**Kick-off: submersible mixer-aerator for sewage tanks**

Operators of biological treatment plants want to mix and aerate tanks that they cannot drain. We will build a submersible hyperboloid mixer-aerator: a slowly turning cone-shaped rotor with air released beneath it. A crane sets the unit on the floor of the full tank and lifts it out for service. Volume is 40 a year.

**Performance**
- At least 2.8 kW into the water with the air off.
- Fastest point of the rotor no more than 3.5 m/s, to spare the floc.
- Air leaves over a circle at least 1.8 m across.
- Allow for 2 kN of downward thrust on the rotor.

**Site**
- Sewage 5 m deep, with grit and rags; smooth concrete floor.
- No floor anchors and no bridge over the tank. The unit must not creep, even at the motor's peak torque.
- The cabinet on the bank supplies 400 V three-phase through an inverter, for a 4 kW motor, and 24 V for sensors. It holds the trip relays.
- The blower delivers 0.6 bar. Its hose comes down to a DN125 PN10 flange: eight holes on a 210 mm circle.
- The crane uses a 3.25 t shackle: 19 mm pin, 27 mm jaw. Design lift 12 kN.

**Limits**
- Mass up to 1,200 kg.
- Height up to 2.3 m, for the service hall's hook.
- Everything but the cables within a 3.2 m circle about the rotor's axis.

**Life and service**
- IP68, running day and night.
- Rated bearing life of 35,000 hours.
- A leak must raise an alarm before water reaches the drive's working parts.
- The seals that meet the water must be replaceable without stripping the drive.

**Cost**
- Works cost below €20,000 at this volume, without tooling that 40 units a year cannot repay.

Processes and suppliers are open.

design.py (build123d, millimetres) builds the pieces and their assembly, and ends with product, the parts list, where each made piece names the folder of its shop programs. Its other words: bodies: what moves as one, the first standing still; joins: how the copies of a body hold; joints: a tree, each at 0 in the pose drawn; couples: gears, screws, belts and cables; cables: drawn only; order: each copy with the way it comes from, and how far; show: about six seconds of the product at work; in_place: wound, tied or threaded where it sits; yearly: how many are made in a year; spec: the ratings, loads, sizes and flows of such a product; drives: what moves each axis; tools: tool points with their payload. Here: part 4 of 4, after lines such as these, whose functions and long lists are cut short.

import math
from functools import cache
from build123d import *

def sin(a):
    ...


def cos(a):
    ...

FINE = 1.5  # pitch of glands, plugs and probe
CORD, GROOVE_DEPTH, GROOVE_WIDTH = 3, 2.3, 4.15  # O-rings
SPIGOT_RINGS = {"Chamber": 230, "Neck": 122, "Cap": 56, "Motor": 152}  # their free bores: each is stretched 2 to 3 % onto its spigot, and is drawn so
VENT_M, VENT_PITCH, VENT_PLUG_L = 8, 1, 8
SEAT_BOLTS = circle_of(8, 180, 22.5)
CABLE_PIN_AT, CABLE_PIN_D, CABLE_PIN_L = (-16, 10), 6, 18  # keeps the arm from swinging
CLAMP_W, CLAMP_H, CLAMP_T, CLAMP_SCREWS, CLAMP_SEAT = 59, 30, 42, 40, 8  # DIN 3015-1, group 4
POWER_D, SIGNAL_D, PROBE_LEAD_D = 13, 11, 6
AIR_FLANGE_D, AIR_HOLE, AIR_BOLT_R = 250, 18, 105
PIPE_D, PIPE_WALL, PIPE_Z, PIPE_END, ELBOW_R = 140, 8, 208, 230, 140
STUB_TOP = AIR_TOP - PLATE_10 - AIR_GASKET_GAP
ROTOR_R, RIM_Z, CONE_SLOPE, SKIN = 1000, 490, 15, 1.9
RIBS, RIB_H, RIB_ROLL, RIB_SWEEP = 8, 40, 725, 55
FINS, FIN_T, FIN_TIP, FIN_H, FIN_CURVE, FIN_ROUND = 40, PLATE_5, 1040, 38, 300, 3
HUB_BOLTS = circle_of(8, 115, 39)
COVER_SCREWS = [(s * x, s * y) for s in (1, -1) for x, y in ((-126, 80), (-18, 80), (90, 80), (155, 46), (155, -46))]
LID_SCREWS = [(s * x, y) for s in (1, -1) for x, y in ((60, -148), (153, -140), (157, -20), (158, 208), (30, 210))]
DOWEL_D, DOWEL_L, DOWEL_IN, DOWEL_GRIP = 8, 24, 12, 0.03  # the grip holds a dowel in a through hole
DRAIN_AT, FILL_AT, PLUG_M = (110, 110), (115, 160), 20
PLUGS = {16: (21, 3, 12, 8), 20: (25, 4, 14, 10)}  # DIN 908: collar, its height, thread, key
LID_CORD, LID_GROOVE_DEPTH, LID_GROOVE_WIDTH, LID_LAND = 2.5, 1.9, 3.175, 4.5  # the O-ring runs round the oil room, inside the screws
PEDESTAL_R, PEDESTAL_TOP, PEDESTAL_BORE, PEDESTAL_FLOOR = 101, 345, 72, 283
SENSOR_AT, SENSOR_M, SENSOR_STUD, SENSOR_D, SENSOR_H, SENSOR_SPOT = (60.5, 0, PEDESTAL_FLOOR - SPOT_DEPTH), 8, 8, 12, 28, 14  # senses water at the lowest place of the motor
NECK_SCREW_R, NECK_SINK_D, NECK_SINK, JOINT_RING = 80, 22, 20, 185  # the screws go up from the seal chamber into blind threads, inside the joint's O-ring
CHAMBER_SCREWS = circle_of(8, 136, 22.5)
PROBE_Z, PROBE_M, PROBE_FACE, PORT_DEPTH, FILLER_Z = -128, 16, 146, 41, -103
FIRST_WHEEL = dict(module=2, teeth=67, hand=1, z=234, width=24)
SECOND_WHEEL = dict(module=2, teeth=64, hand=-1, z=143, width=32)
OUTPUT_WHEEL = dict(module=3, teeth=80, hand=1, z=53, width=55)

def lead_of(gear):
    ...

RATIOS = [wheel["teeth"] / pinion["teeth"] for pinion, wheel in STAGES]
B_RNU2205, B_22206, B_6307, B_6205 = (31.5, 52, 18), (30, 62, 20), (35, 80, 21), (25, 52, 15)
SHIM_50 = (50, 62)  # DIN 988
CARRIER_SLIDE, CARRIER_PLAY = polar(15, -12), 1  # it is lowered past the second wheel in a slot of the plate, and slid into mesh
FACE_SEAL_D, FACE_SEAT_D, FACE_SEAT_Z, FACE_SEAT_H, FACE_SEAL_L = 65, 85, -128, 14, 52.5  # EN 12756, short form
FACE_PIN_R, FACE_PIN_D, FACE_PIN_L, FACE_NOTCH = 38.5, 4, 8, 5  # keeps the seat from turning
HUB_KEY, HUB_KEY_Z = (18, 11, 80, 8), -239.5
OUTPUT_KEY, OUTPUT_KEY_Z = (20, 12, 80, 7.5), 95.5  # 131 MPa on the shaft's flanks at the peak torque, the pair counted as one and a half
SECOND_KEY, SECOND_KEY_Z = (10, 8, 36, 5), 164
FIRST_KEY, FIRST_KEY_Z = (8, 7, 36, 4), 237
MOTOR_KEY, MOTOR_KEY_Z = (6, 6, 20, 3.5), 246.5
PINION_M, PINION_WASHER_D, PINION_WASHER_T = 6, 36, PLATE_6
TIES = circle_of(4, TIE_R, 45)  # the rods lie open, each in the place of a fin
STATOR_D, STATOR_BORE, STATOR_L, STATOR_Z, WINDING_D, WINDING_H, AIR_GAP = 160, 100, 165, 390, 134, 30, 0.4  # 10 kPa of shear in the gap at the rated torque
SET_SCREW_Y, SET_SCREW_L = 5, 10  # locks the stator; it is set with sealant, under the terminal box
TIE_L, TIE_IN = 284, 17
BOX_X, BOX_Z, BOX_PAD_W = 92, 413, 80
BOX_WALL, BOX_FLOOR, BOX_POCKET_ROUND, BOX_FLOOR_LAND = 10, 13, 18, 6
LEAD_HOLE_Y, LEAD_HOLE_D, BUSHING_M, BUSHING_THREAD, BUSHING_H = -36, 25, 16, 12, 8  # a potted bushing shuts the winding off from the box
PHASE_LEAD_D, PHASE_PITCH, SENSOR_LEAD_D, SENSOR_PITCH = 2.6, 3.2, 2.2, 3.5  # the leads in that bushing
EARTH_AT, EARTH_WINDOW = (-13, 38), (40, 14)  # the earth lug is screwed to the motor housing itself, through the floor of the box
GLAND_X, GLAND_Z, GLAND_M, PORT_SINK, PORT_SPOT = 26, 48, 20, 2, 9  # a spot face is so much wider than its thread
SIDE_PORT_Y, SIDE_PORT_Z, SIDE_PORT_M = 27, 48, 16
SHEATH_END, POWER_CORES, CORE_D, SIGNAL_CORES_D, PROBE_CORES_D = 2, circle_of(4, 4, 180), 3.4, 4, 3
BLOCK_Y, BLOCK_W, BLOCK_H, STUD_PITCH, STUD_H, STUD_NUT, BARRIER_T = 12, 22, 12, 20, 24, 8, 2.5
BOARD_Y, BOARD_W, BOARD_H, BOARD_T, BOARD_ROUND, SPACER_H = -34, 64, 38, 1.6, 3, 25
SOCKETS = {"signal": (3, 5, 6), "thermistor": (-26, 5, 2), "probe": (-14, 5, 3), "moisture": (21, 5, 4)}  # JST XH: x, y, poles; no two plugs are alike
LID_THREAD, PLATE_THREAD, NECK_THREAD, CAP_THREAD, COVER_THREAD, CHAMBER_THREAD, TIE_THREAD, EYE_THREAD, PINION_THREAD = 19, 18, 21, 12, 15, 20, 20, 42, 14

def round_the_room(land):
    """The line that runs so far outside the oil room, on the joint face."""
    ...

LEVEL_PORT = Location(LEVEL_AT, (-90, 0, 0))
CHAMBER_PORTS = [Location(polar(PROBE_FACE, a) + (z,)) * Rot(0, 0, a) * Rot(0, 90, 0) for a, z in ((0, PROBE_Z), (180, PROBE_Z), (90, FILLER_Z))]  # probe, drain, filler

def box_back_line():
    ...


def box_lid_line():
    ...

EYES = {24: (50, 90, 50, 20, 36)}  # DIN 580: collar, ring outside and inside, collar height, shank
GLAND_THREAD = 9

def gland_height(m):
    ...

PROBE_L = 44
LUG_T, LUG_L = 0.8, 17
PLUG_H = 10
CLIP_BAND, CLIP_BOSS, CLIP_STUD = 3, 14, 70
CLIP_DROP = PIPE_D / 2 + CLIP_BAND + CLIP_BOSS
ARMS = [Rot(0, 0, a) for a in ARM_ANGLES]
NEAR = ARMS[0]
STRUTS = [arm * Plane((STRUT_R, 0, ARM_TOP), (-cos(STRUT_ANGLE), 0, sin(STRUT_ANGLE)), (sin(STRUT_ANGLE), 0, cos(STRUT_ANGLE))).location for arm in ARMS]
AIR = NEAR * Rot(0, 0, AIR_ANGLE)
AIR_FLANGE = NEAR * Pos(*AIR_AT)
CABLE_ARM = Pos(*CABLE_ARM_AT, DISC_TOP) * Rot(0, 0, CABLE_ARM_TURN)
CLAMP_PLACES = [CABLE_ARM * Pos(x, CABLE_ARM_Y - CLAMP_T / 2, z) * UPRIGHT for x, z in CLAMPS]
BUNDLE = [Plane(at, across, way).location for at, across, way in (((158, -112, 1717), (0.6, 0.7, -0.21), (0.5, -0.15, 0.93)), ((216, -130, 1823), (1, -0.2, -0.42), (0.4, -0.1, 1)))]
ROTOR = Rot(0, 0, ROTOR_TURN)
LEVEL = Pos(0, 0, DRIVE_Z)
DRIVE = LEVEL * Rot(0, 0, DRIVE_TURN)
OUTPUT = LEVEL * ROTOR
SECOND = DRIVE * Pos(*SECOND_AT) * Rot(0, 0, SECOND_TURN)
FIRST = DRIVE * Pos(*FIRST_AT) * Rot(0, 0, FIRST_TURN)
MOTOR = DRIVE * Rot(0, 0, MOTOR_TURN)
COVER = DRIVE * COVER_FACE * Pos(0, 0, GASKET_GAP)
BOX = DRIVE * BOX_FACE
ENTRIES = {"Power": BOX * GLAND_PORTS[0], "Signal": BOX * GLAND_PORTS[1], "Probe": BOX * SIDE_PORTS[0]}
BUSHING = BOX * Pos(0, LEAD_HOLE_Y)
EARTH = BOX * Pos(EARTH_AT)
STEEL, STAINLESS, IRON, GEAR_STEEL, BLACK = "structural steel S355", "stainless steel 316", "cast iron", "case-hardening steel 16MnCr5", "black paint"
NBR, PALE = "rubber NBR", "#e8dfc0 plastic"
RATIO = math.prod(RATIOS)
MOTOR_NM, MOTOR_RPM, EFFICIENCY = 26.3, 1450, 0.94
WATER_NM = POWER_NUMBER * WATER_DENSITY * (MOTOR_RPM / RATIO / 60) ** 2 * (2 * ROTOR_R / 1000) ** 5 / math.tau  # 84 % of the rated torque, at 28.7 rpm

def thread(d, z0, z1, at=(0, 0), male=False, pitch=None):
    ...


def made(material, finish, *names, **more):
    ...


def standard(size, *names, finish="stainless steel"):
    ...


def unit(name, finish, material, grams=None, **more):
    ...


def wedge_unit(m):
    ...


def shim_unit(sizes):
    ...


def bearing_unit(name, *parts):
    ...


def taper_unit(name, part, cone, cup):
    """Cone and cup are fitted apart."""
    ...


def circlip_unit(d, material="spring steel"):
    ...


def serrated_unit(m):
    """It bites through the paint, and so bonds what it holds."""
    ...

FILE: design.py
def key_unit(key):
    return unit("parallel key DIN 6885 A {}x{}x{}".format(*key), "steel", "steel C45")


def o_ring_unit(bore):
    return {"bought": f"ORING {bore}x{CORD}", "material": "rubber NBR", "finish": "black rubber"}


def cord_unit(line):
    return unit(f"O-ring {line.length / math.pi - LID_CORD:.0f}x{LID_CORD} NBR, from spliced cord", "black rubber", NBR)


def gland_unit(m, cable):
    return unit(f"barrier cable gland M{m}x1.5 IP68 with potting chamber, for {cable} mm cable", BLACK, STAINLESS, threads=[thread(m, 0, -GLAND_THREAD, male=True, pitch=FINE)])


def plug_unit(m):
    return unit(f"screw plug DIN 908 M{m}x1.5 with captive seal", BLACK, STAINLESS, threads=[thread(m, 0, -PLUGS[m][2], male=True, pitch=FINE)])


def each(name, count, first=1):
    return [f"{name}-{k}" for k in range(first, first + count)]


def one(*names):
    return [f"{name}-1" for name in names]


def joined(how, *pairs):
    return [[a if a[-1].isdigit() else a + "-1", b if b[-1].isdigit() else b + "-1", how] for a, b in pairs]


def spot(place, point=(0, 0, 0)):
    return [round(v, 3) for v in (place * Pos(*point)).position]


def heading(place, way=(0, 0, 1)):
    return [round(v, 5) for v in ((place * Pos(*way)).position - place.position).normalized()]


def put(what, way=None, travel=60, place=Location()):
    what = [what] if isinstance(what, str) else what
    return {"put": what, **({"from": heading(place, way), "travel": travel} if way else {})}


def along(name, place, *moves):
    """The piece leaves its place by several straight moves."""
    return {"put": [name], "path": [[round(v, 3) for v in (place * Pos(*move)).position - place.position] for move in moves]}


def from_the_side(name, place, points, *moves):
    """Screws or washers on a circle, under something else: each comes along its radius, by moves that go (outward, up)."""
    return [along(copy, place * Rot(0, 0, math.degrees(math.atan2(y, x))), *[(out, 0, up) for out, up in moves]) for copy, (x, y) in zip(each(name, len(points)), points)]


def group(name, *its_steps):
    return {"group": name, "steps": list(its_steps)}


def screwed_in(name, place, gear, travel):
    """A helical gear turns into mesh as it goes down."""
    return {**put(name, ABOVE, travel), "lead": round(lead_of(gear), 2), "at": spot(place)}


def stretched(name):
    return {"put": [name], "in_place": "opened"}


def run(place, *points):
    """Points of a cable, each with its direction."""
    return [["frame", spot(place, point), heading(place, way)] for point, way in points]


def over_clamp(place, d, turn):
    """A cable goes up through its clamp, and turns toward the bank on a little over three diameters."""
    r = 3.4 * d  # to spare the cable
    return run(place, ((0, -CLAMP_H / 2 - 3, 0), (0, 1, 0)), *[((r - r * cos(a), CLAMP_H / 2 + r * sin(a), 0), (sin(a), cos(a), 0)) for a in (0, turn / 3, 2 * turn / 3, turn)])


def sheath(entry):
    """A cable leaves its gland."""
    return run(ENTRIES[entry], ((0, 0, SHEATH_END), ABOVE), ((0, 0, gland_height(GLAND_M) + 5), ABOVE))


def potted(entry, at=(0, 0)):
    """A core runs from the end of its sheath through the resin into the box."""
    return run(ENTRIES[entry], ((*at, SHEATH_END), BELOW), ((*at, -GLAND_THREAD - 1), BELOW))


def cable(d, finish, *runs):
    return {"d": d, "finish": finish, "through": [point for part in runs for point in part]}


ABOVE, BELOW, OUTWARD, INWARD = (0, 0, 1), (0, 0, -1), (1, 0, 0), (-1, 0, 0)
THREE, EIGHT = range(1, 4), range(1, RIBS + 1)
WORLD = Location()
PER_RIB = FINS // RIBS
ROTOR_PIECES = each("Cone segment", RIBS) + each("Rib", RIBS) + each("Fin", FINS) + each("Hub bolt", len(HUB_BOLTS)) + each("Hub lock washer", len(HUB_BOLTS))
COUPLING_PIECES = each("Hub key", 2) + one("Rotor hub", "Hub drum", "Hub web", "Coupling flange", "Coupling boss", "End washer", "End lock washer", "End bolt")
PLUG_TOP, STUD_Z = BOX_FLOOR + SPACER_H + BOARD_T + PLUG_H, BOX_FLOOR + STUD_H
SOCKET_AT = {name: (x, y + BOARD_Y, PLUG_TOP) for name, (x, y, _) in SOCKETS.items()}
WINDING_BACK = WINDING_D / 2 - BOX_X

product = {
    "name": "Submersible hyperboloid mixer-aerator",
    "yearly": 40,
    "pieces": {
        **made(STEEL, BLACK, "Deck half", "Corner plate", "Edge bar", "Foot plate", "Foot block", "Leg", "Arm", "Arm cap", "Knee gusset", "Drive seat", "Seat wall", "Inner post", "Outer post",
               "Strut lug", "Strut end", "Strut", "Lifting disc", "Cable arm", "Air bracket", "Bracket rib", "Side cover", "Bearing neck", "Bearing cap", "Box lid"),
        **made(STAINLESS, "stainless steel", "Cone segment", "Rib", "Fin", "Rotor hub", "Hub drum", "Hub web", "Coupling flange", "Coupling boss", "End washer", "Output shaft", "Name plate", "Pad sleeve"),
        **made(STAINLESS, BLACK, "Lifting eye"),
        **made(IRON, BLACK, "Seal chamber", "Gear case", "Motor housing", "Motor cap", "Terminal box"),
        **made(IRON, BLACK, "Gear lid", threads=[thread(8, PEDESTAL_TOP, PEDESTAL_TOP - TIE_THREAD, at) for at in TIES]),
        **made(GEAR_STEEL, "steel", "Output wheel", "Second shaft", "Second wheel", "First shaft", "First wheel", "Motor pinion"),
        **made(STEEL, "steel", "Bearing plate", "Pinion carrier", "Wheel spacer", "Pinion washer"),
        **made("steel C45", "steel", "Motor shaft"),
        **made(NBR, "black rubber", "Air gasket", "Cover gasket", "Floor pad"),
        **made("PP", PALE, "Air pipe"),
        **made("FR4", "green plastic", "Signal board"),
        # Screws without a locking nut or washer are set with threadlocker, which is not drawn
        **standard("ISO4762 M16x100", "Pad screw"), **standard("ISO7089 M16", "Pad washer", "Foot washer"), **standard("ISO4032 M16", "Air nut", "Clip nut"),
        **standard("ISO7040 M16", "Pad nut", "Foot nut", "Clip lock nut"), **standard(f"ISO4026 M6x{SET_SCREW_L}", "Stator screw"),
        **standard("ISO4017 M16x80", "Foot bolt"), **standard("ISO4762 M12x70", "Foot screw"), **standard("ISO4017 M10x30", "Anode bolt"), **standard("ISO7040 M10", "Anode nut"),
        **standard("ISO4017 M20x60", "Strut bolt"), **standard("ISO7089 M20", "Strut washer"), **standard("ISO7040 M20", "Strut nut"),
        **standard("ISO4017 M12x35", "Cable arm bolt"), **standard("ISO7040 M12", "Cable arm nut"), **standard("ISO4762 M6x35", "Clamp screw"),
        **standard("ISO4017 M16x70", "Air bolt"), **standard("ISO4017 M16x35", "Hub bolt"), **standard("ISO4017 M20x60", "End bolt"),
        **standard("ISO4017 M12x30", "Seat bolt"), **standard("ISO4762 M6x16", "Cap screw"), **standard("ISO4762 M12x90", "Neck screw"),
        **standard("ISO4017 M10x40", "Chamber screw", finish=BLACK), **standard("ISO4762 M8x20", "Cover screw", finish=BLACK), **standard("ISO4762 M8x30", "Lid screw", finish=BLACK),
        **standard(f"ROD M8x{TIE_L}", "Tie rod"), **standard("ISO7089 M8", "Tie washer", finish=BLACK), **standard("ISO7040 M8", "Tie nut", finish=BLACK), **standard("ISO4762 M5x20", "Box lid screw", finish=BLACK),
        **standard("ISO4762 M10x40", "Plate screw", finish="steel"), **standard("ISO4762 M8x30", "Carrier screw"), **standard(f"ISO4762 M{PINION_M}x20", "Pinion screw", finish="steel"),
        **standard("ISO2338 8x24", "Dowel", finish="steel"), **standard("ISO4762 M6x22", "Box screw"), **standard("ISO4762 M4x12", "Block screw"),
        **standard("ISO4762 M5x8", "Earth screw"), **standard("ISO4762 M3x6", "Board screw"),
        **{name: wedge_unit(m) for name, m in (("Foot lock washer", 12), ("Seat washer", 12), ("Hub lock washer", 16), ("End lock washer", 20),
                                               ("Plate lock washer", 10), ("Pinion lock washer", PINION_M), ("Neck lock washer", 12))},
        **{name: serrated_unit(m) for name, m in (("Anode washer", 10), ("Earth lock washer", 5), ("Box washer", 6), ("Box lid washer", 5))},
        "Vent plug": unit("taper plug DIN 906 M8x1, set with sealant", BLACK, STAINLESS, threads=[thread(VENT_M, 0, -VENT_PLUG_L, male=True, pitch=VENT_PITCH)]),
        "Cable arm pin": unit(f"spring pin ISO 8752 {CABLE_PIN_D}x{CABLE_PIN_L}", "stainless steel", STAINLESS),
        "Carrier dowel": unit(f"dowel pin ISO 8735 {DOWEL_D}x{DOWEL_L}, with a thread to pull it by", "steel", "bearing steel 100Cr6"),
        "Anode": unit("zinc sacrificial anode 55 x 485 with flat core, ASTM B418 type II", "zinc", "zinc", 8300),  # cast on a steel strap
        "Drive eye": unit("eye bolt DIN 580 M24, 1.8 t", BLACK, STAINLESS, 870, threads=[thread(24, 0, -EYES[24][4], male=True)]),
        "Power clamp": unit("clamp DIN 3015-1 group 4 with elastomer insert, 13 mm", PALE, "PP"),
        "Signal clamp": unit("clamp DIN 3015-1 group 4 with elastomer insert, 11 mm", PALE, "PP"),
        "Cable tie": unit("cable tie 4.8 mm, weatherproof", "black plastic", "PA6", 1, flexible=True),
        "Stub end": unit("PP-H stub end d140 SDR 17.6", PALE, "PP"),
        "Air elbow": unit("PP-H bend 90 degrees d140 SDR 17.6", PALE, "PP"),
        "Backing ring": unit("backing ring DN125 PN10, PP on a steel core", "grey plastic", "PP", 1600),
        "Pipe clip": unit("pipe clip 140 mm with M16 stud", "stainless steel", STAINLESS, threads=[thread(16, -CLIP_DROP, -CLIP_DROP - CLIP_STUD, male=True)]),
        "Hub key": {**key_unit(HUB_KEY), "material": STAINLESS}, "Output key": key_unit(OUTPUT_KEY), "Second key": key_unit(SECOND_KEY), "First key": key_unit(FIRST_KEY), "Motor key": key_unit(MOTOR_KEY),
        "Shim": shim_unit(SHIM_50), "Carrier circlip": circlip_unit(B_22206[1]), "Motor circlip": circlip_unit(B_6307[1]), "Seal circlip": circlip_unit(FACE_SEAL_D, "stainless spring steel 301"),
        **taper_unit("32014 X", "Lower output", 560, 280), **taper_unit("32010 X", "Upper output", 245, 125), **taper_unit("32206", "Countershaft", 180, 100),
        **bearing_unit("cylindrical roller bearing RNU 2205 E, without inner ring", ("Roller bearing", 130)),
        **bearing_unit("spherical roller bearing 22206 E", ("Carrier inner ring", 190), ("Carrier outer ring", 100)),
        **bearing_unit("ball bearing 6307-2RS C3", ("Lower motor inner ring", 180), ("Lower motor outer ring", 280)),
        **bearing_unit("ball bearing 6205-2RS C3", ("Upper motor inner ring", 50), ("Upper motor outer ring", 80)),
        "Wave spring": unit("wave spring washer for a 52 mm bearing", "steel", "spring steel", 2, flexible=True),
        "Output lip seal": unit("shaft seal DIN 3760 80x100x10 NBR", "black rubber", "rubber NBR", 50),
        "Water lip seal": unit("pressure shaft seal 80x100x7 NBR, 5 bar", "black rubber", "rubber NBR", 40),
        "Seal sleeve": unit("inner ring IR 70x80x35, 60 HRC, plunge-ground as a seal track", "steel", "bearing steel 100Cr6", 310),
        "Seat pin": unit(f"spring pin ISO 8752 {FACE_PIN_D}x{FACE_PIN_L}", "stainless steel", STAINLESS),
        "Motor lip seal": unit("shaft seal DIN 3760 32x52x7 NBR", "black rubber", "rubber NBR", 16),
        "Seal seat": unit("mechanical face seal EN 12756 65 mm, SiC on SiC", "dark grey", STAINLESS, 110),
        "Seal head": unit("mechanical face seal EN 12756 65 mm, SiC on SiC", "stainless steel", STAINLESS, 420),
        **{f"{name} O-ring": o_ring_unit(bore) for name, bore in SPIGOT_RINGS.items()},
        "Joint O-ring": o_ring_unit(JOINT_RING), "Lid O-ring": cord_unit(round_the_room(LID_LAND)), "Box O-ring": cord_unit(box_back_line()), "Box lid O-ring": cord_unit(box_lid_line()),
        "Oil plug": plug_unit(PLUG_M), "Small plug": plug_unit(PROBE_M),
        "Leak probe": unit("conductivity leak probe for water in oil, 24 V 0.5 W, M16x1.5, IP68", BLACK, STAINLESS, 120, threads=[thread(PROBE_M, 0, -12, male=True, pitch=FINE)]),
        "Stator": unit("frameless induction motor 400 V 4 kW 1450 rpm with PTC thermistors", "copper", "electrical steel M400-50A", 16700),
        "Cage rotor": unit("frameless induction motor 400 V 4 kW 1450 rpm with PTC thermistors", "steel", "electrical steel M400-50A", 8400),
        "Terminal block": unit("motor terminal block, 3 studs M5 between barriers, 690 V 25 A", "#b5651d plastic", "bakelite", 65),
        "Earth lug": unit("crimp ring lug DIN 46234 5-2.5", "tin", "copper"),
        "Board spacer": unit("hexagon spacer M3x25, male and female", "brass", "brass C360", threads=[thread(3, 0, -6, male=True), thread(3, SPACER_H, SPACER_H - 8)]),
        **{f"{name.capitalize()} connector": unit(f"JST XH socket with keyed plug, {poles} poles, 3 A", "white plastic", "PA6 V0", 1) for name, (_, _, poles) in SOCKETS.items()},
        "Power gland": gland_unit(GLAND_M, POWER_D), "Signal gland": gland_unit(GLAND_M, SIGNAL_D), "Probe gland": gland_unit(SIDE_PORT_M, PROBE_LEAD_D),
        **{f"{name} potting": unit("two-part casting resin for barrier glands", "black plastic", "resin") for name in ENTRIES},
        "Lead bushing": unit("wire bushing M16x1.5 IP68 with captive seal, 690 V 20 A, potted round five leads", "stainless steel", STAINLESS, 20,
                             threads=[thread(BUSHING_M, 0, -BUSHING_THREAD, male=True, pitch=FINE)]),
        "Moisture sensor": unit("conductive moisture sensor with two electrodes, 24 V, M8 stud", "white plastic", "acetal (POM)", 10, threads=[thread(SENSOR_M, 0, -SENSOR_STUD, male=True)]),
    },
    "bodies": {
        "frame": one("Deck half"),
        "rotor": ROTOR_PIECES + COUPLING_PIECES + each("Output key", 2) + one("Output shaft", "Seal sleeve", "Output wheel", "Wheel spacer", "Shim", "Lower output cone", "Upper output cone", "Seal head", "Seal circlip"),
        "second shaft": one("Second shaft", "Second wheel") + each("Second key", 2) + each("Countershaft cone", 2),
        "first shaft": one("First shaft", "First wheel", "First key", "Carrier inner ring") + ["Pinion washer-2", "Pinion lock washer-2", "Pinion screw-2"],
        "motor shaft": one("Motor shaft", "Motor pinion", "Motor key", "Pinion washer", "Pinion lock washer", "Pinion screw", "Cage rotor", "Lower motor inner ring", "Upper motor inner ring"),
    },
    "joins": [
        # MAG welds on base, cage and lifting frame
        *joined("weld", ("Deck half-1", "Deck half-2"), *[(f"{name}-{k}", f"Deck half-{half}") for name, pairs in (("Corner plate", ((1, 1), (1, 2), (2, 1), (3, 2))), ("Edge bar", ((1, 1), (2, 1), (2, 2), (3, 2)))) for k, half in pairs]),
        *joined("weld", *[(f"{a}-{k}", f"{b}-{k}") for k in THREE for a, b in (("Foot block", "Foot plate"), ("Foot plate", "Leg"), ("Leg", "Arm"), ("Arm cap", "Arm"), ("Knee gusset", "Arm"), ("Knee gusset", "Leg"), ("Seat wall", "Arm"),
                                                                           ("Outer post", "Arm"), ("Strut lug", "Arm"), ("Strut end", "Strut"))]),
        *joined("weld", *[pair for k in THREE for pair in ((f"Arm cap-{k + 3}", f"Arm-{k}"), (f"Seat wall-{k}", f"Arm-{k % 3 + 1}"), (f"Arm-{k}", "Drive seat"), (f"Seat wall-{k}", "Drive seat"),
                                                           (f"Inner post-{k}", "Drive seat"), (f"Strut-{k}", "Lifting disc"))]),
        *joined("weld", ("Air bracket", "Leg-1"), *[(rib, other) for rib in each("Bracket rib", 4) for other in ("Air bracket", "Leg-1")]),
        # The eye has a fillet all round on both sides of the disc, in 309L
        *joined("weld", ("Lifting eye", "Lifting disc")),
        # TIG welds on the rotor
        *joined("weld", ("Coupling flange", "Coupling boss"), *[pair for k in EIGHT for pair in ((f"Cone segment-{k}", "Rotor hub"), (f"Cone segment-{k}", f"Cone segment-{k % RIBS + 1}"),
                                                                                                (f"Rib-{k}", f"Cone segment-{k}"), (f"Rib-{k % RIBS + 1}", f"Cone segment-{k}"))]),
        *joined("weld", *[(f"Fin-{k + 1}", f"Cone segment-{segment % RIBS + 1}") for k in range(FINS) for segment in sorted({k // PER_RIB, (k + 3) // PER_RIB})]),
        *joined("weld", ("Hub drum", "Rotor hub"), ("Hub drum", "Hub web"), *[(rib, "Rotor hub") for rib in each("Rib", RIBS)],
                *[(other, "Hub web") for other in each("Cone segment", RIBS) + each("Fin", FINS)]),
        # Butt fusion on the air line
        *joined("weld", ("Air pipe", "Air elbow"), ("Air elbow", "Stub end")),
        *joined("clamp", ("Pipe clip-1", "Air pipe"), ("Pipe clip-2", "Air pipe")),
        *joined("press", ("Output wheel", "Output shaft"), ("Second wheel", "Second shaft"), ("First wheel", "First shaft"), ("Motor pinion", "Motor shaft"), ("Cage rotor", "Motor shaft"),
                ("Lower output cone", "Output shaft"), ("Upper output cone", "Output shaft"), ("Countershaft cone-1", "Second shaft"), ("Countershaft cone-2", "Second shaft"),
                ("Carrier inner ring", "First shaft"), ("Lower motor inner ring", "Motor shaft"), ("Upper motor inner ring", "Motor shaft"),
                ("Lower output cup", "Bearing neck"), ("Upper output cup", "Bearing plate"), ("Countershaft cup-1", "Gear case"), ("Countershaft cup-2", "Bearing plate"),
                ("Roller bearing", "Pinion carrier"), ("Stator", "Motor housing"), ("Cable arm pin", "Lifting disc"), *[(dowel, "Bearing plate") for dowel in each("Carrier dowel", 2)],
                ("Output lip seal", "Bearing neck"), ("Water lip seal", "Bearing neck"), ("Seal sleeve", "Output shaft"), ("Motor lip seal", "Gear lid"),
                ("Seat pin", "Seal chamber"), ("Seal seat", "Seal chamber"), ("Seal head", "Output shaft"), *[(dowel, "Gear case") for dowel in each("Dowel", 6)]),
        *joined("solder", *[(f"{name.capitalize()} connector", "Signal board") for name in SOCKETS]),
        *joined("glue", ("Name plate", "Box lid"), *[(f"{name} potting", f"{name} gland") for name in ENTRIES]),
    ],
    "joints": [{"name": name, "type": "hinge", "on": "frame", "moves": name, "at": spot(place, (0, 0, z)), "axis": [0, 0, 1]}
               for name, place, z in (("rotor", OUTPUT, 0), ("second shaft", SECOND, SECOND_WHEEL["z"]), ("first shaft", FIRST, FIRST_WHEEL["z"]), ("motor shaft", MOTOR, STATOR_Z))],
    "couples": [
        {"follows": "second shaft", "drive": "rotor", "ratio": -RATIOS[2], "between": one("Second shaft", "Output wheel")},
        {"follows": "first shaft", "drive": "second shaft", "ratio": -RATIOS[1], "between": one("First shaft", "Second wheel")},
        {"follows": "motor shaft", "drive": "first shaft", "ratio": -RATIOS[0], "between": one("Motor pinion", "First wheel")},
    ],
    "drives": [{"joint": "rotor", "by": one("Stator", "Cage rotor"), "rated": round(MOTOR_NM * RATIO * EFFICIENCY), "peak": round(2 * MOTOR_NM * RATIO * EFFICIENCY),
                "speed": round(6 * MOTOR_RPM / RATIO), "brake": False}],
    "tools": [{"on": "Fin-1", "at": spot(ROTOR, (FIN_TIP, 0, RIM_Z - FIN_H / 2)), "payload_kg": 0}],
    # Rails, both from the cabinet on the bank. It holds the isolator, 16 A fuses, the earth-fault breaker, the inverter with its overload trip,
    # and a contactor that stays open after a stop or a power cut; its stop button cuts the inverter and the blower.
    #   400 V three-phase from the inverter, 8.2 A rated and 17 A peak: power cable 4G2.5, terminal block, winding; its earth core ends at the lug on the motor housing
    #   24 V, 0.1 A: screened signal cable 6 x 0.34, signal connector, diode and fuse on the signal board, probe connector, probe lead, leak probe
    # The probe's output, the winding's thermistors and the moisture electrodes (the sensor under the winding, and two pads at the foot of the board)
    # return through the board and the signal cable to their relays, which trip the inverter.
    "cables": [
        cable(POWER_D, "black rubber", sheath("Power"),
              *[run(tie, ((-(SIGNAL_D + 1) / 2, 0, 0), ABOVE)) for tie in BUNDLE], run(CLAMP_PLACES[0], ((0, -50, 0), (0, 1, 0))), over_clamp(CLAMP_PLACES[0], POWER_D, 105),
              run(CABLE_ARM, ((177, 32, 77), (1, 0.35, -0.6))), run(WORLD, ((680, -200, 1790), (1, -0.05, -0.36)), ((1370, -180, 1580), (1, 0.05, -0.26)))),
        cable(SIGNAL_D, "black rubber", sheath("Signal"),
              *[run(tie, (((POWER_D + 1) / 2, 0, 0), ABOVE)) for tie in BUNDLE], over_clamp(CLAMP_PLACES[1], SIGNAL_D, 120),
              run(WORLD, ((680, -240, 1730), (1, -0.05, -0.5)), ((1370, -220, 1425), (1, 0.05, -0.38)))),
        cable(PROBE_LEAD_D, "#e6e2d8 plastic", run(LEVEL * CHAMBER_PORTS[0], ((0, 0, PROBE_L), ABOVE)),
              run(DRIVE, ((176, 160, -85), (0.35, 0.05, 1)), ((200, 146, -10), (0.12, -0.15, 1)), ((205, 124, 135), ABOVE), ((200, 150, 300), (-0.08, 0.1, 1)), ((178, 152, 395), (-0.35, -0.15, 1))),
              run(ENTRIES["Probe"], ((0, 0, gland_height(SIDE_PORT_M) + 6), BELOW), ((0, 0, SHEATH_END), BELOW))),
        *[cable(CORE_D, colour, potted("Power", POWER_CORES[k + 1]), run(BOX, ((STUD_PITCH * k, BLOCK_Y + 2.5, STUD_Z - 2), (0.2 + 0.3 * k, -1, -0.3))))
          for k, colour in ((-1, "brown plastic"), (0, "black plastic"), (1, "grey plastic"))],
        cable(CORE_D, "#9acd32 plastic", potted("Power", POWER_CORES[3]), run(BOX, ((-15, EARTH_AT[1] + 1, 35), (1, -0.2, -0.6)), ((4, EARTH_AT[1], 27), (1, 0, -0.3)), ((16, EARTH_AT[1], 14), BELOW)),
              run(EARTH, ((LUG_L, 0, 3), INWARD))),
        *[cable(PHASE_LEAD_D, "red plastic", run(BOX, ((STUD_PITCH * k, BLOCK_Y - 2.5, STUD_Z - 2), (-0.1 * k, -1, 0)), ((9 * k, -20, 30), (-0.4 * k, -1, -0.3))),
                run(BUSHING, ((PHASE_PITCH * k, 0, BOX_FLOOR), BELOW), ((PHASE_PITCH * k, 0, WINDING_BACK), BELOW))) for k in (-1, 0, 1)],
        cable(SENSOR_LEAD_D, "blue plastic", run(BUSHING, ((0, SENSOR_PITCH, WINDING_BACK), ABOVE), ((0, SENSOR_PITCH, BUSHING_H), ABOVE)),
              run(BOX, ((-12, -29, 19), INWARD), ((-26, -29, 19), INWARD), ((-39, -29, 33), ABOVE), ((-39, -19, 52), (0.1, 0.3, 1)), ((-32, -21, 61), (1, -0.8, 0)), (SOCKET_AT["thermistor"], BELOW))),
        cable(SENSOR_LEAD_D, "yellow plastic", run(DRIVE * Pos(SENSOR_AT), ((0, 0, SENSOR_H), ABOVE)), run(DRIVE, ((WINDING_D / 2 + 2.5, 0, STATOR_Z - WINDING_H + 2), ABOVE)),
              run(BUSHING, ((0, -SENSOR_PITCH, -BUSHING_THREAD), ABOVE), ((0, -SENSOR_PITCH, BUSHING_H), ABOVE)),
              run(BOX, ((15, -47, 24), (1, -0.1, 0.3)), ((38, -35, 42), (0.2, 0.5, 1)), ((30, -29, 60), INWARD), (SOCKET_AT["moisture"], BELOW))),
        cable(SIGNAL_CORES_D, "grey plastic", potted("Signal"), run(BOX, ((7, -15, 64), (-0.3, -1, 0)), (SOCKET_AT["signal"], BELOW))),
        cable(PROBE_CORES_D, "white plastic", potted("Probe"), run(BOX, ((6, 12, 51), (-0.8, -1, 0.3)), ((-11, -17, 62), (-0.3, -1, 0)), (SOCKET_AT["probe"], BELOW))),
    ],
    "order": [
        put("Deck half-1"), put("Deck half-2", INWARD), put(each("Corner plate", 3), BELOW), put(each("Edge bar", 3), BELOW),
        group("air line", put("Air pipe-1"), put("Pipe clip-1", OUTWARD, 200, AIR), put("Pipe clip-2", INWARD, 260, AIR), put(each("Clip nut", 2), BELOW, 80), put("Air elbow-1", OUTWARD, 60, AIR),
              group("air flange", put("Stub end-1"), put("Backing ring-1", BELOW, 120)), put("@air flange", ABOVE), put("Air gasket-1", ABOVE)),
        put("@air line", ABOVE, 80), put(each("Clip lock nut", 2), BELOW, 40),
        group("mixer",
              group("cage", put("Drive seat-1"),
                    *[step for k, arm in zip(THREE, ARMS) for step in (
                        group(f"arm {k}", put(f"Arm-{k}"), put(f"Arm cap-{k}", OUTWARD, 30, arm), put(f"Arm cap-{k + 3}", INWARD, 30, arm), put(f"Leg-{k}", BELOW),
                              group(f"foot {k}", put(f"Foot plate-{k}"), put(f"Foot block-{k}", ABOVE)), put(f"@foot {k}", BELOW),
                              put(f"Knee gusset-{k}", (-1, 0, -1), 60, arm), put([f"Outer post-{k}", f"Strut lug-{k}"], ABOVE)),
                        put(f"@arm {k}", BELOW))],
                    put(each("Seat wall", 3), BELOW, 130), put(each("Inner post", 3), ABOVE), put("Air bracket-1", OUTWARD, 150, NEAR), put(each("Bracket rib", 2), ABOVE), put(each("Bracket rib", 2, 3), BELOW),
                    *[step for k, arm in zip(THREE, ARMS) for step in (put(f"Vent plug-{k}", OUTWARD, 20, arm), put(f"Vent plug-{k + 3}", INWARD, 20, arm))]),
              put("@cage"),
              # Cups are pressed into their housings and cones onto their shafts before the two meet; wheels go on warm, so that no force passes through rollers
              group("gear unit", put("Bearing neck-1"), put("Lower output cup-1", ABOVE), stretched("Neck O-ring-1"), put("Joint O-ring-1", ABOVE, 30),
                    group("case", put("Gear case-1"), put(each("Dowel", 2), ABOVE, 110), put(each("Dowel", 2, 5), BELOW, 30), put("Countershaft cup-1", BELOW),
                          group("cap", put("Bearing cap-1"), stretched("Cap O-ring-1")), put("@cap", BELOW, 40), put(each("Cap screw", 4), BELOW, 40), put("Oil plug-1", BELOW, 30),
                          put("Small plug-4", ABOVE, 70, DRIVE * LEVEL_PORT)),
                    put("@case", ABOVE), put(each("Neck lock washer", 8), BELOW, 30), put(each("Neck screw", 8), BELOW, 120),
                    group("second", put("Second shaft-1"), put("Countershaft cone-1", BELOW, 40), put("Second key-1", OUTWARD, 20, SECOND), put("Second key-2", INWARD, 20, SECOND)), put("@second", ABOVE, 260),
                    group("output", put("Output shaft-1"), put("Lower output cone-1", BELOW, 300), put("Seal sleeve-1", BELOW, 280), put("Output key-1", OUTWARD, 30, OUTPUT), put("Output key-2", INWARD, 30, OUTPUT),
                          put("Output wheel-1", ABOVE, 170), put("Wheel spacer-1", ABOVE, 100), put("Shim-1", ABOVE, 40), put("Upper output cone-1", ABOVE, 40)),
                    screwed_in("@output", OUTPUT, OUTPUT_WHEEL, 560), put("Second wheel-1", ABOVE, 140), put("Countershaft cone-2", ABOVE, 100),
                    group("plate", put("Bearing plate-1"), put("Upper output cup-1", BELOW, 30), put("Shim-2", BELOW, 30), put("Countershaft cup-2", BELOW, 30)),
                    put("@plate", ABOVE, 100), put(each("Plate lock washer", 4), ABOVE, 70), put(each("Plate screw", 4), ABOVE, 110),
                    group("carrier", put("Pinion carrier-1"), put("Roller bearing-1", ABOVE, 120),
                          group("first", put("First shaft-1"), put(one("Carrier inner ring", "Carrier outer ring"), ABOVE, 80)), put("@first", ABOVE, 120), put("Carrier circlip-1", ABOVE, 50)),
                    along("@carrier", DRIVE, (*CARRIER_SLIDE, 0), (0, 0, 170)), put(each("Carrier dowel", 2), ABOVE, 80), put(each("Carrier screw", 4), ABOVE, 80),
                    along("First key-1", FIRST, (5, 0, 0), (0, 0, 60)), put("First wheel-1", ABOVE), put("Pinion washer-2", ABOVE, 20), put("Pinion lock washer-2", ABOVE, 20), put("Pinion screw-2", ABOVE, 40),
                    put("Cover gasket-1", ABOVE, 30, COVER), put("Side cover-1", ABOVE, 30, COVER), put(each("Cover screw", len(COVER_SCREWS)), ABOVE, 40, COVER), put("Lid O-ring-1", ABOVE, 30),
                    group("lid", put("Gear lid-1"), put(one("Lower motor inner ring", "Lower motor outer ring"), ABOVE, 90), put("Motor circlip-1", ABOVE, 70), put("Moisture sensor-1", ABOVE, 100),
                          group("armature", put("Motor shaft-1"), put("Cage rotor-1", ABOVE, 250), put(one("Upper motor inner ring", "Upper motor outer ring"), ABOVE, 30)), put("@armature", ABOVE, 140),
                          put("Motor lip seal-1", BELOW), put("Motor key-1", OUTWARD, 20, MOTOR), put("Motor pinion-1", BELOW, 40),
                          put("Pinion washer-1", BELOW, 20), put("Pinion lock washer-1", BELOW, 20), put("Pinion screw-1", BELOW, 40),
                          put("Drive eye-1", ABOVE, 60, COVER), stretched("Motor O-ring-1")),
                    # The lid comes down on a slant, which brings the pinion into mesh, and is then dowelled
                    along("@lid", DRIVE, (0, -8, 8), (0, 0, 60)), put(each("Dowel", 2, 3), ABOVE, 40), put(each("Lid screw", len(LID_SCREWS)), ABOVE), put("Oil plug-2", ABOVE, 30),
                    # The seals go on last and from below, as they do in service
                    put("Output lip seal-1", BELOW, 260), put("Water lip seal-1", BELOW, 260), stretched("Chamber O-ring-1"),
                    group("chamber", put("Seal chamber-1"), put("Seat pin-1", BELOW, 80), put("Seal seat-1", BELOW, 80),
                          *[put(name, ABOVE, 60, port) for name, port in zip(("Leak probe-1", "Small plug-1", "Small plug-3"), CHAMBER_PORTS)]),
                    put("@chamber", BELOW, 230), *from_the_side("Chamber screw", WORLD, CHAMBER_SCREWS, (0, 42), (220, 0)),
                    put("Seal head-1", BELOW, 160), put("Seal circlip-1", BELOW, 120), put("Hub key-1", OUTWARD, 30, OUTPUT), put("Hub key-2", INWARD, 30, OUTPUT),
                    group("coupling", put("Coupling boss-1"), put("Coupling flange-1", BELOW, 50)), put("@coupling", BELOW, 100),
                    put("End washer-1", BELOW, 120), put("End lock washer-1", BELOW, 120), put("End bolt-1", BELOW, 150)),
              put("@gear unit", ABOVE, 380), *from_the_side("Seat washer", WORLD, SEAT_BOLTS, (0, 35), (250, 0)), *from_the_side("Seat bolt", WORLD, SEAT_BOLTS, (0, 35), (250, 0)),

              group("stator", put("Motor housing-1"), put("Stator-1", ABOVE, 220), put("Stator screw-1", ABOVE, 30, BOX)), put("@stator", ABOVE, 290), put("Wave spring-1", ABOVE, 20),
              group("motor cap", put("Motor cap-1"), stretched("Motor O-ring-2")), put("@motor cap", ABOVE, 70), put(each("Tie rod", 4), ABOVE, 300), put(each("Tie washer", 4), ABOVE, 30), put(each("Tie nut", 4), ABOVE, 30),
              put("Lead bushing-1", ABOVE, 30, BOX), group("box", put("Terminal box-1"), put("Box O-ring-1", BELOW, 20, BOX)), put("@box", ABOVE, 30, BOX),
              put(each("Box washer", 4), ABOVE, 80, BOX), put(each("Box screw", 4), ABOVE, 90, BOX), put("Terminal block-1", ABOVE, 80, BOX),
              put(each("Block screw", 2), ABOVE, 80, BOX), put("Earth lock washer-1", ABOVE, 80, BOX), put("Earth lug-1", ABOVE, 80, BOX), put("Earth screw-1", ABOVE, 80, BOX), put(each("Board spacer", 4), ABOVE, 80, BOX),
              group("board", put("Signal board-1"), put(one("Signal connector", "Thermistor connector", "Probe connector", "Moisture connector"), ABOVE, 20, BOX)), put("@board", ABOVE, 60, BOX), put(each("Board screw", 4), ABOVE, 60, BOX),
              put(one("Power gland", "Signal gland"), ABOVE, 30), put("Probe gland-1", OUTWARD, 30, BOX), put("Small plug-2", INWARD, 30, BOX), {"put": [f"{name} potting-1" for name in ENTRIES], "in_place": "poured"},
              group("box lid", put("Box lid-1"), put("Box lid O-ring-1", BELOW, 20, BOX)), put("@box lid", ABOVE, 30, BOX),
              put(each("Box lid washer", 4), ABOVE, 20, BOX), put(each("Box lid screw", 4), ABOVE, 40, BOX), put("Name plate-1", ABOVE, 20, BOX),
              group("cone", put("Rotor hub-1"), put("Hub drum-1", BELOW), put("Hub web-1", BELOW), *[put(f"Cone segment-{k}", ABOVE) for k in EIGHT], put(each("Rib", RIBS), ABOVE), put(each("Fin", FINS), BELOW)),
              put("@cone", BELOW, 800), *from_the_side("Hub lock washer", ROTOR, HUB_BOLTS, (0, 10), (400, 0)), *from_the_side("Hub bolt", ROTOR, HUB_BOLTS, (0, 37), (85, 0), (0, -12), (315, 0))),
        put("@mixer", ABOVE, 400), put(each("Foot lock washer", 6), BELOW, 20), put(each("Foot screw", 6), BELOW),
        put(each("Foot washer", 3), ABOVE, 20), put(each("Foot bolt", 3), ABOVE, 100), put(each("Foot washer", 3, 4), BELOW, 30), put(each("Foot nut", 3), BELOW, 30),
        put(each("Floor pad", 3), BELOW, 30), put(each("Pad sleeve", 6), BELOW, 70), put(each("Pad washer", 6), BELOW, 40),
        put(each("Pad screw", 6), BELOW, 140), put(each("Pad washer", 6, 7), ABOVE, 30),
        *[{"put": each("Pad nut", 2, 2 * k - 1), "path": [[0, 0, 30], spot(arm, (300, 0, 0))]} for k, arm in zip(THREE, ARMS)],
        put("Air bolt-1", ABOVE, 90), put("Air bolt-2", BELOW, 90), put("Air nut-1", BELOW, 30), put("Air nut-2", ABOVE, 30),
        *[step for k, arm in zip(THREE, ARMS) for step in (put(f"Anode-{k}", (0, -1, 0), 60, arm), put(each("Anode bolt", 2, 2 * k - 1), (0, -1, 0), 40, arm),
                                                           put(each("Anode washer", 2, 2 * k - 1), (0, 1, 0), 30, arm), put(each("Anode nut", 2, 2 * k - 1), (0, 1, 0), 30, arm))],
        group("lifting frame", put("Lifting disc-1"), put("Lifting eye-1", BELOW, 140), put(each("Strut", 3), BELOW), *[put(f"Strut end-{k}", INWARD, 80, strut) for k, strut in zip(THREE, STRUTS)],
              put("Cable arm-1", ABOVE, 30), put("Cable arm bolt-1", ABOVE), put("Cable arm nut-1", BELOW, 30), put("Cable arm pin-1", ABOVE, 30)),
        put("@lifting frame", ABOVE, 900),
        *[step for k, strut in zip(THREE, STRUTS) for step in (put(each("Strut washer", 2, 2 * k - 1), ABOVE, 20, strut), put(each("Strut washer", 2, 2 * k + 5), (0, 1, 0), 100, strut),
                                                               put(each("Strut nut", 2, 2 * k - 1), (0, 1, 0), 100, strut), put(each("Strut bolt", 2, 2 * k - 1), ABOVE, 80, strut))],
        put(one("Power clamp", "Signal clamp"), (0, -1, 0), 40, CABLE_ARM), put(["Power clamp-2", "Signal clamp-2"], (0, -1, 0), 40, CABLE_ARM), put(each("Clamp screw", 4), (0, -1, 0), 60, CABLE_ARM),
        {"put": each("Cable tie", 2), "in_place": "tied"},
    ],
    "show": [{"move": {"rotor": -90}, "seconds": 1.5}, {"move": {"rotor": -720}, "seconds": 4.5, "steady": True}],
    "spec": {
        "grams": 1137000,
        "volts": 400, "watts": 4000, "ip": 68,
        "mates": [["Air bracket-1", f"PCD {2 * AIR_BOLT_R}"]],
        "loads": [{"joint": "rotor", "newton_metres": round(WATER_NM)}, {"on": "Rotor hub-1", "newtons": 2000, "way": [0, 0, -1]},
                  {"on": "Lifting eye-1", "newtons": 12000, "way": [0, 0, 1]}],  # the water's torque and thrust, and the crane's lift
        "flows": [{"of": "air", "bar": 0.6, "in": spot(AIR_FLANGE, (0, 0, STUB_TOP - 5)), "out": spot(AIR, (PIPE_END + 10, 0, PIPE_Z)), "bore": 120}],
    },
}
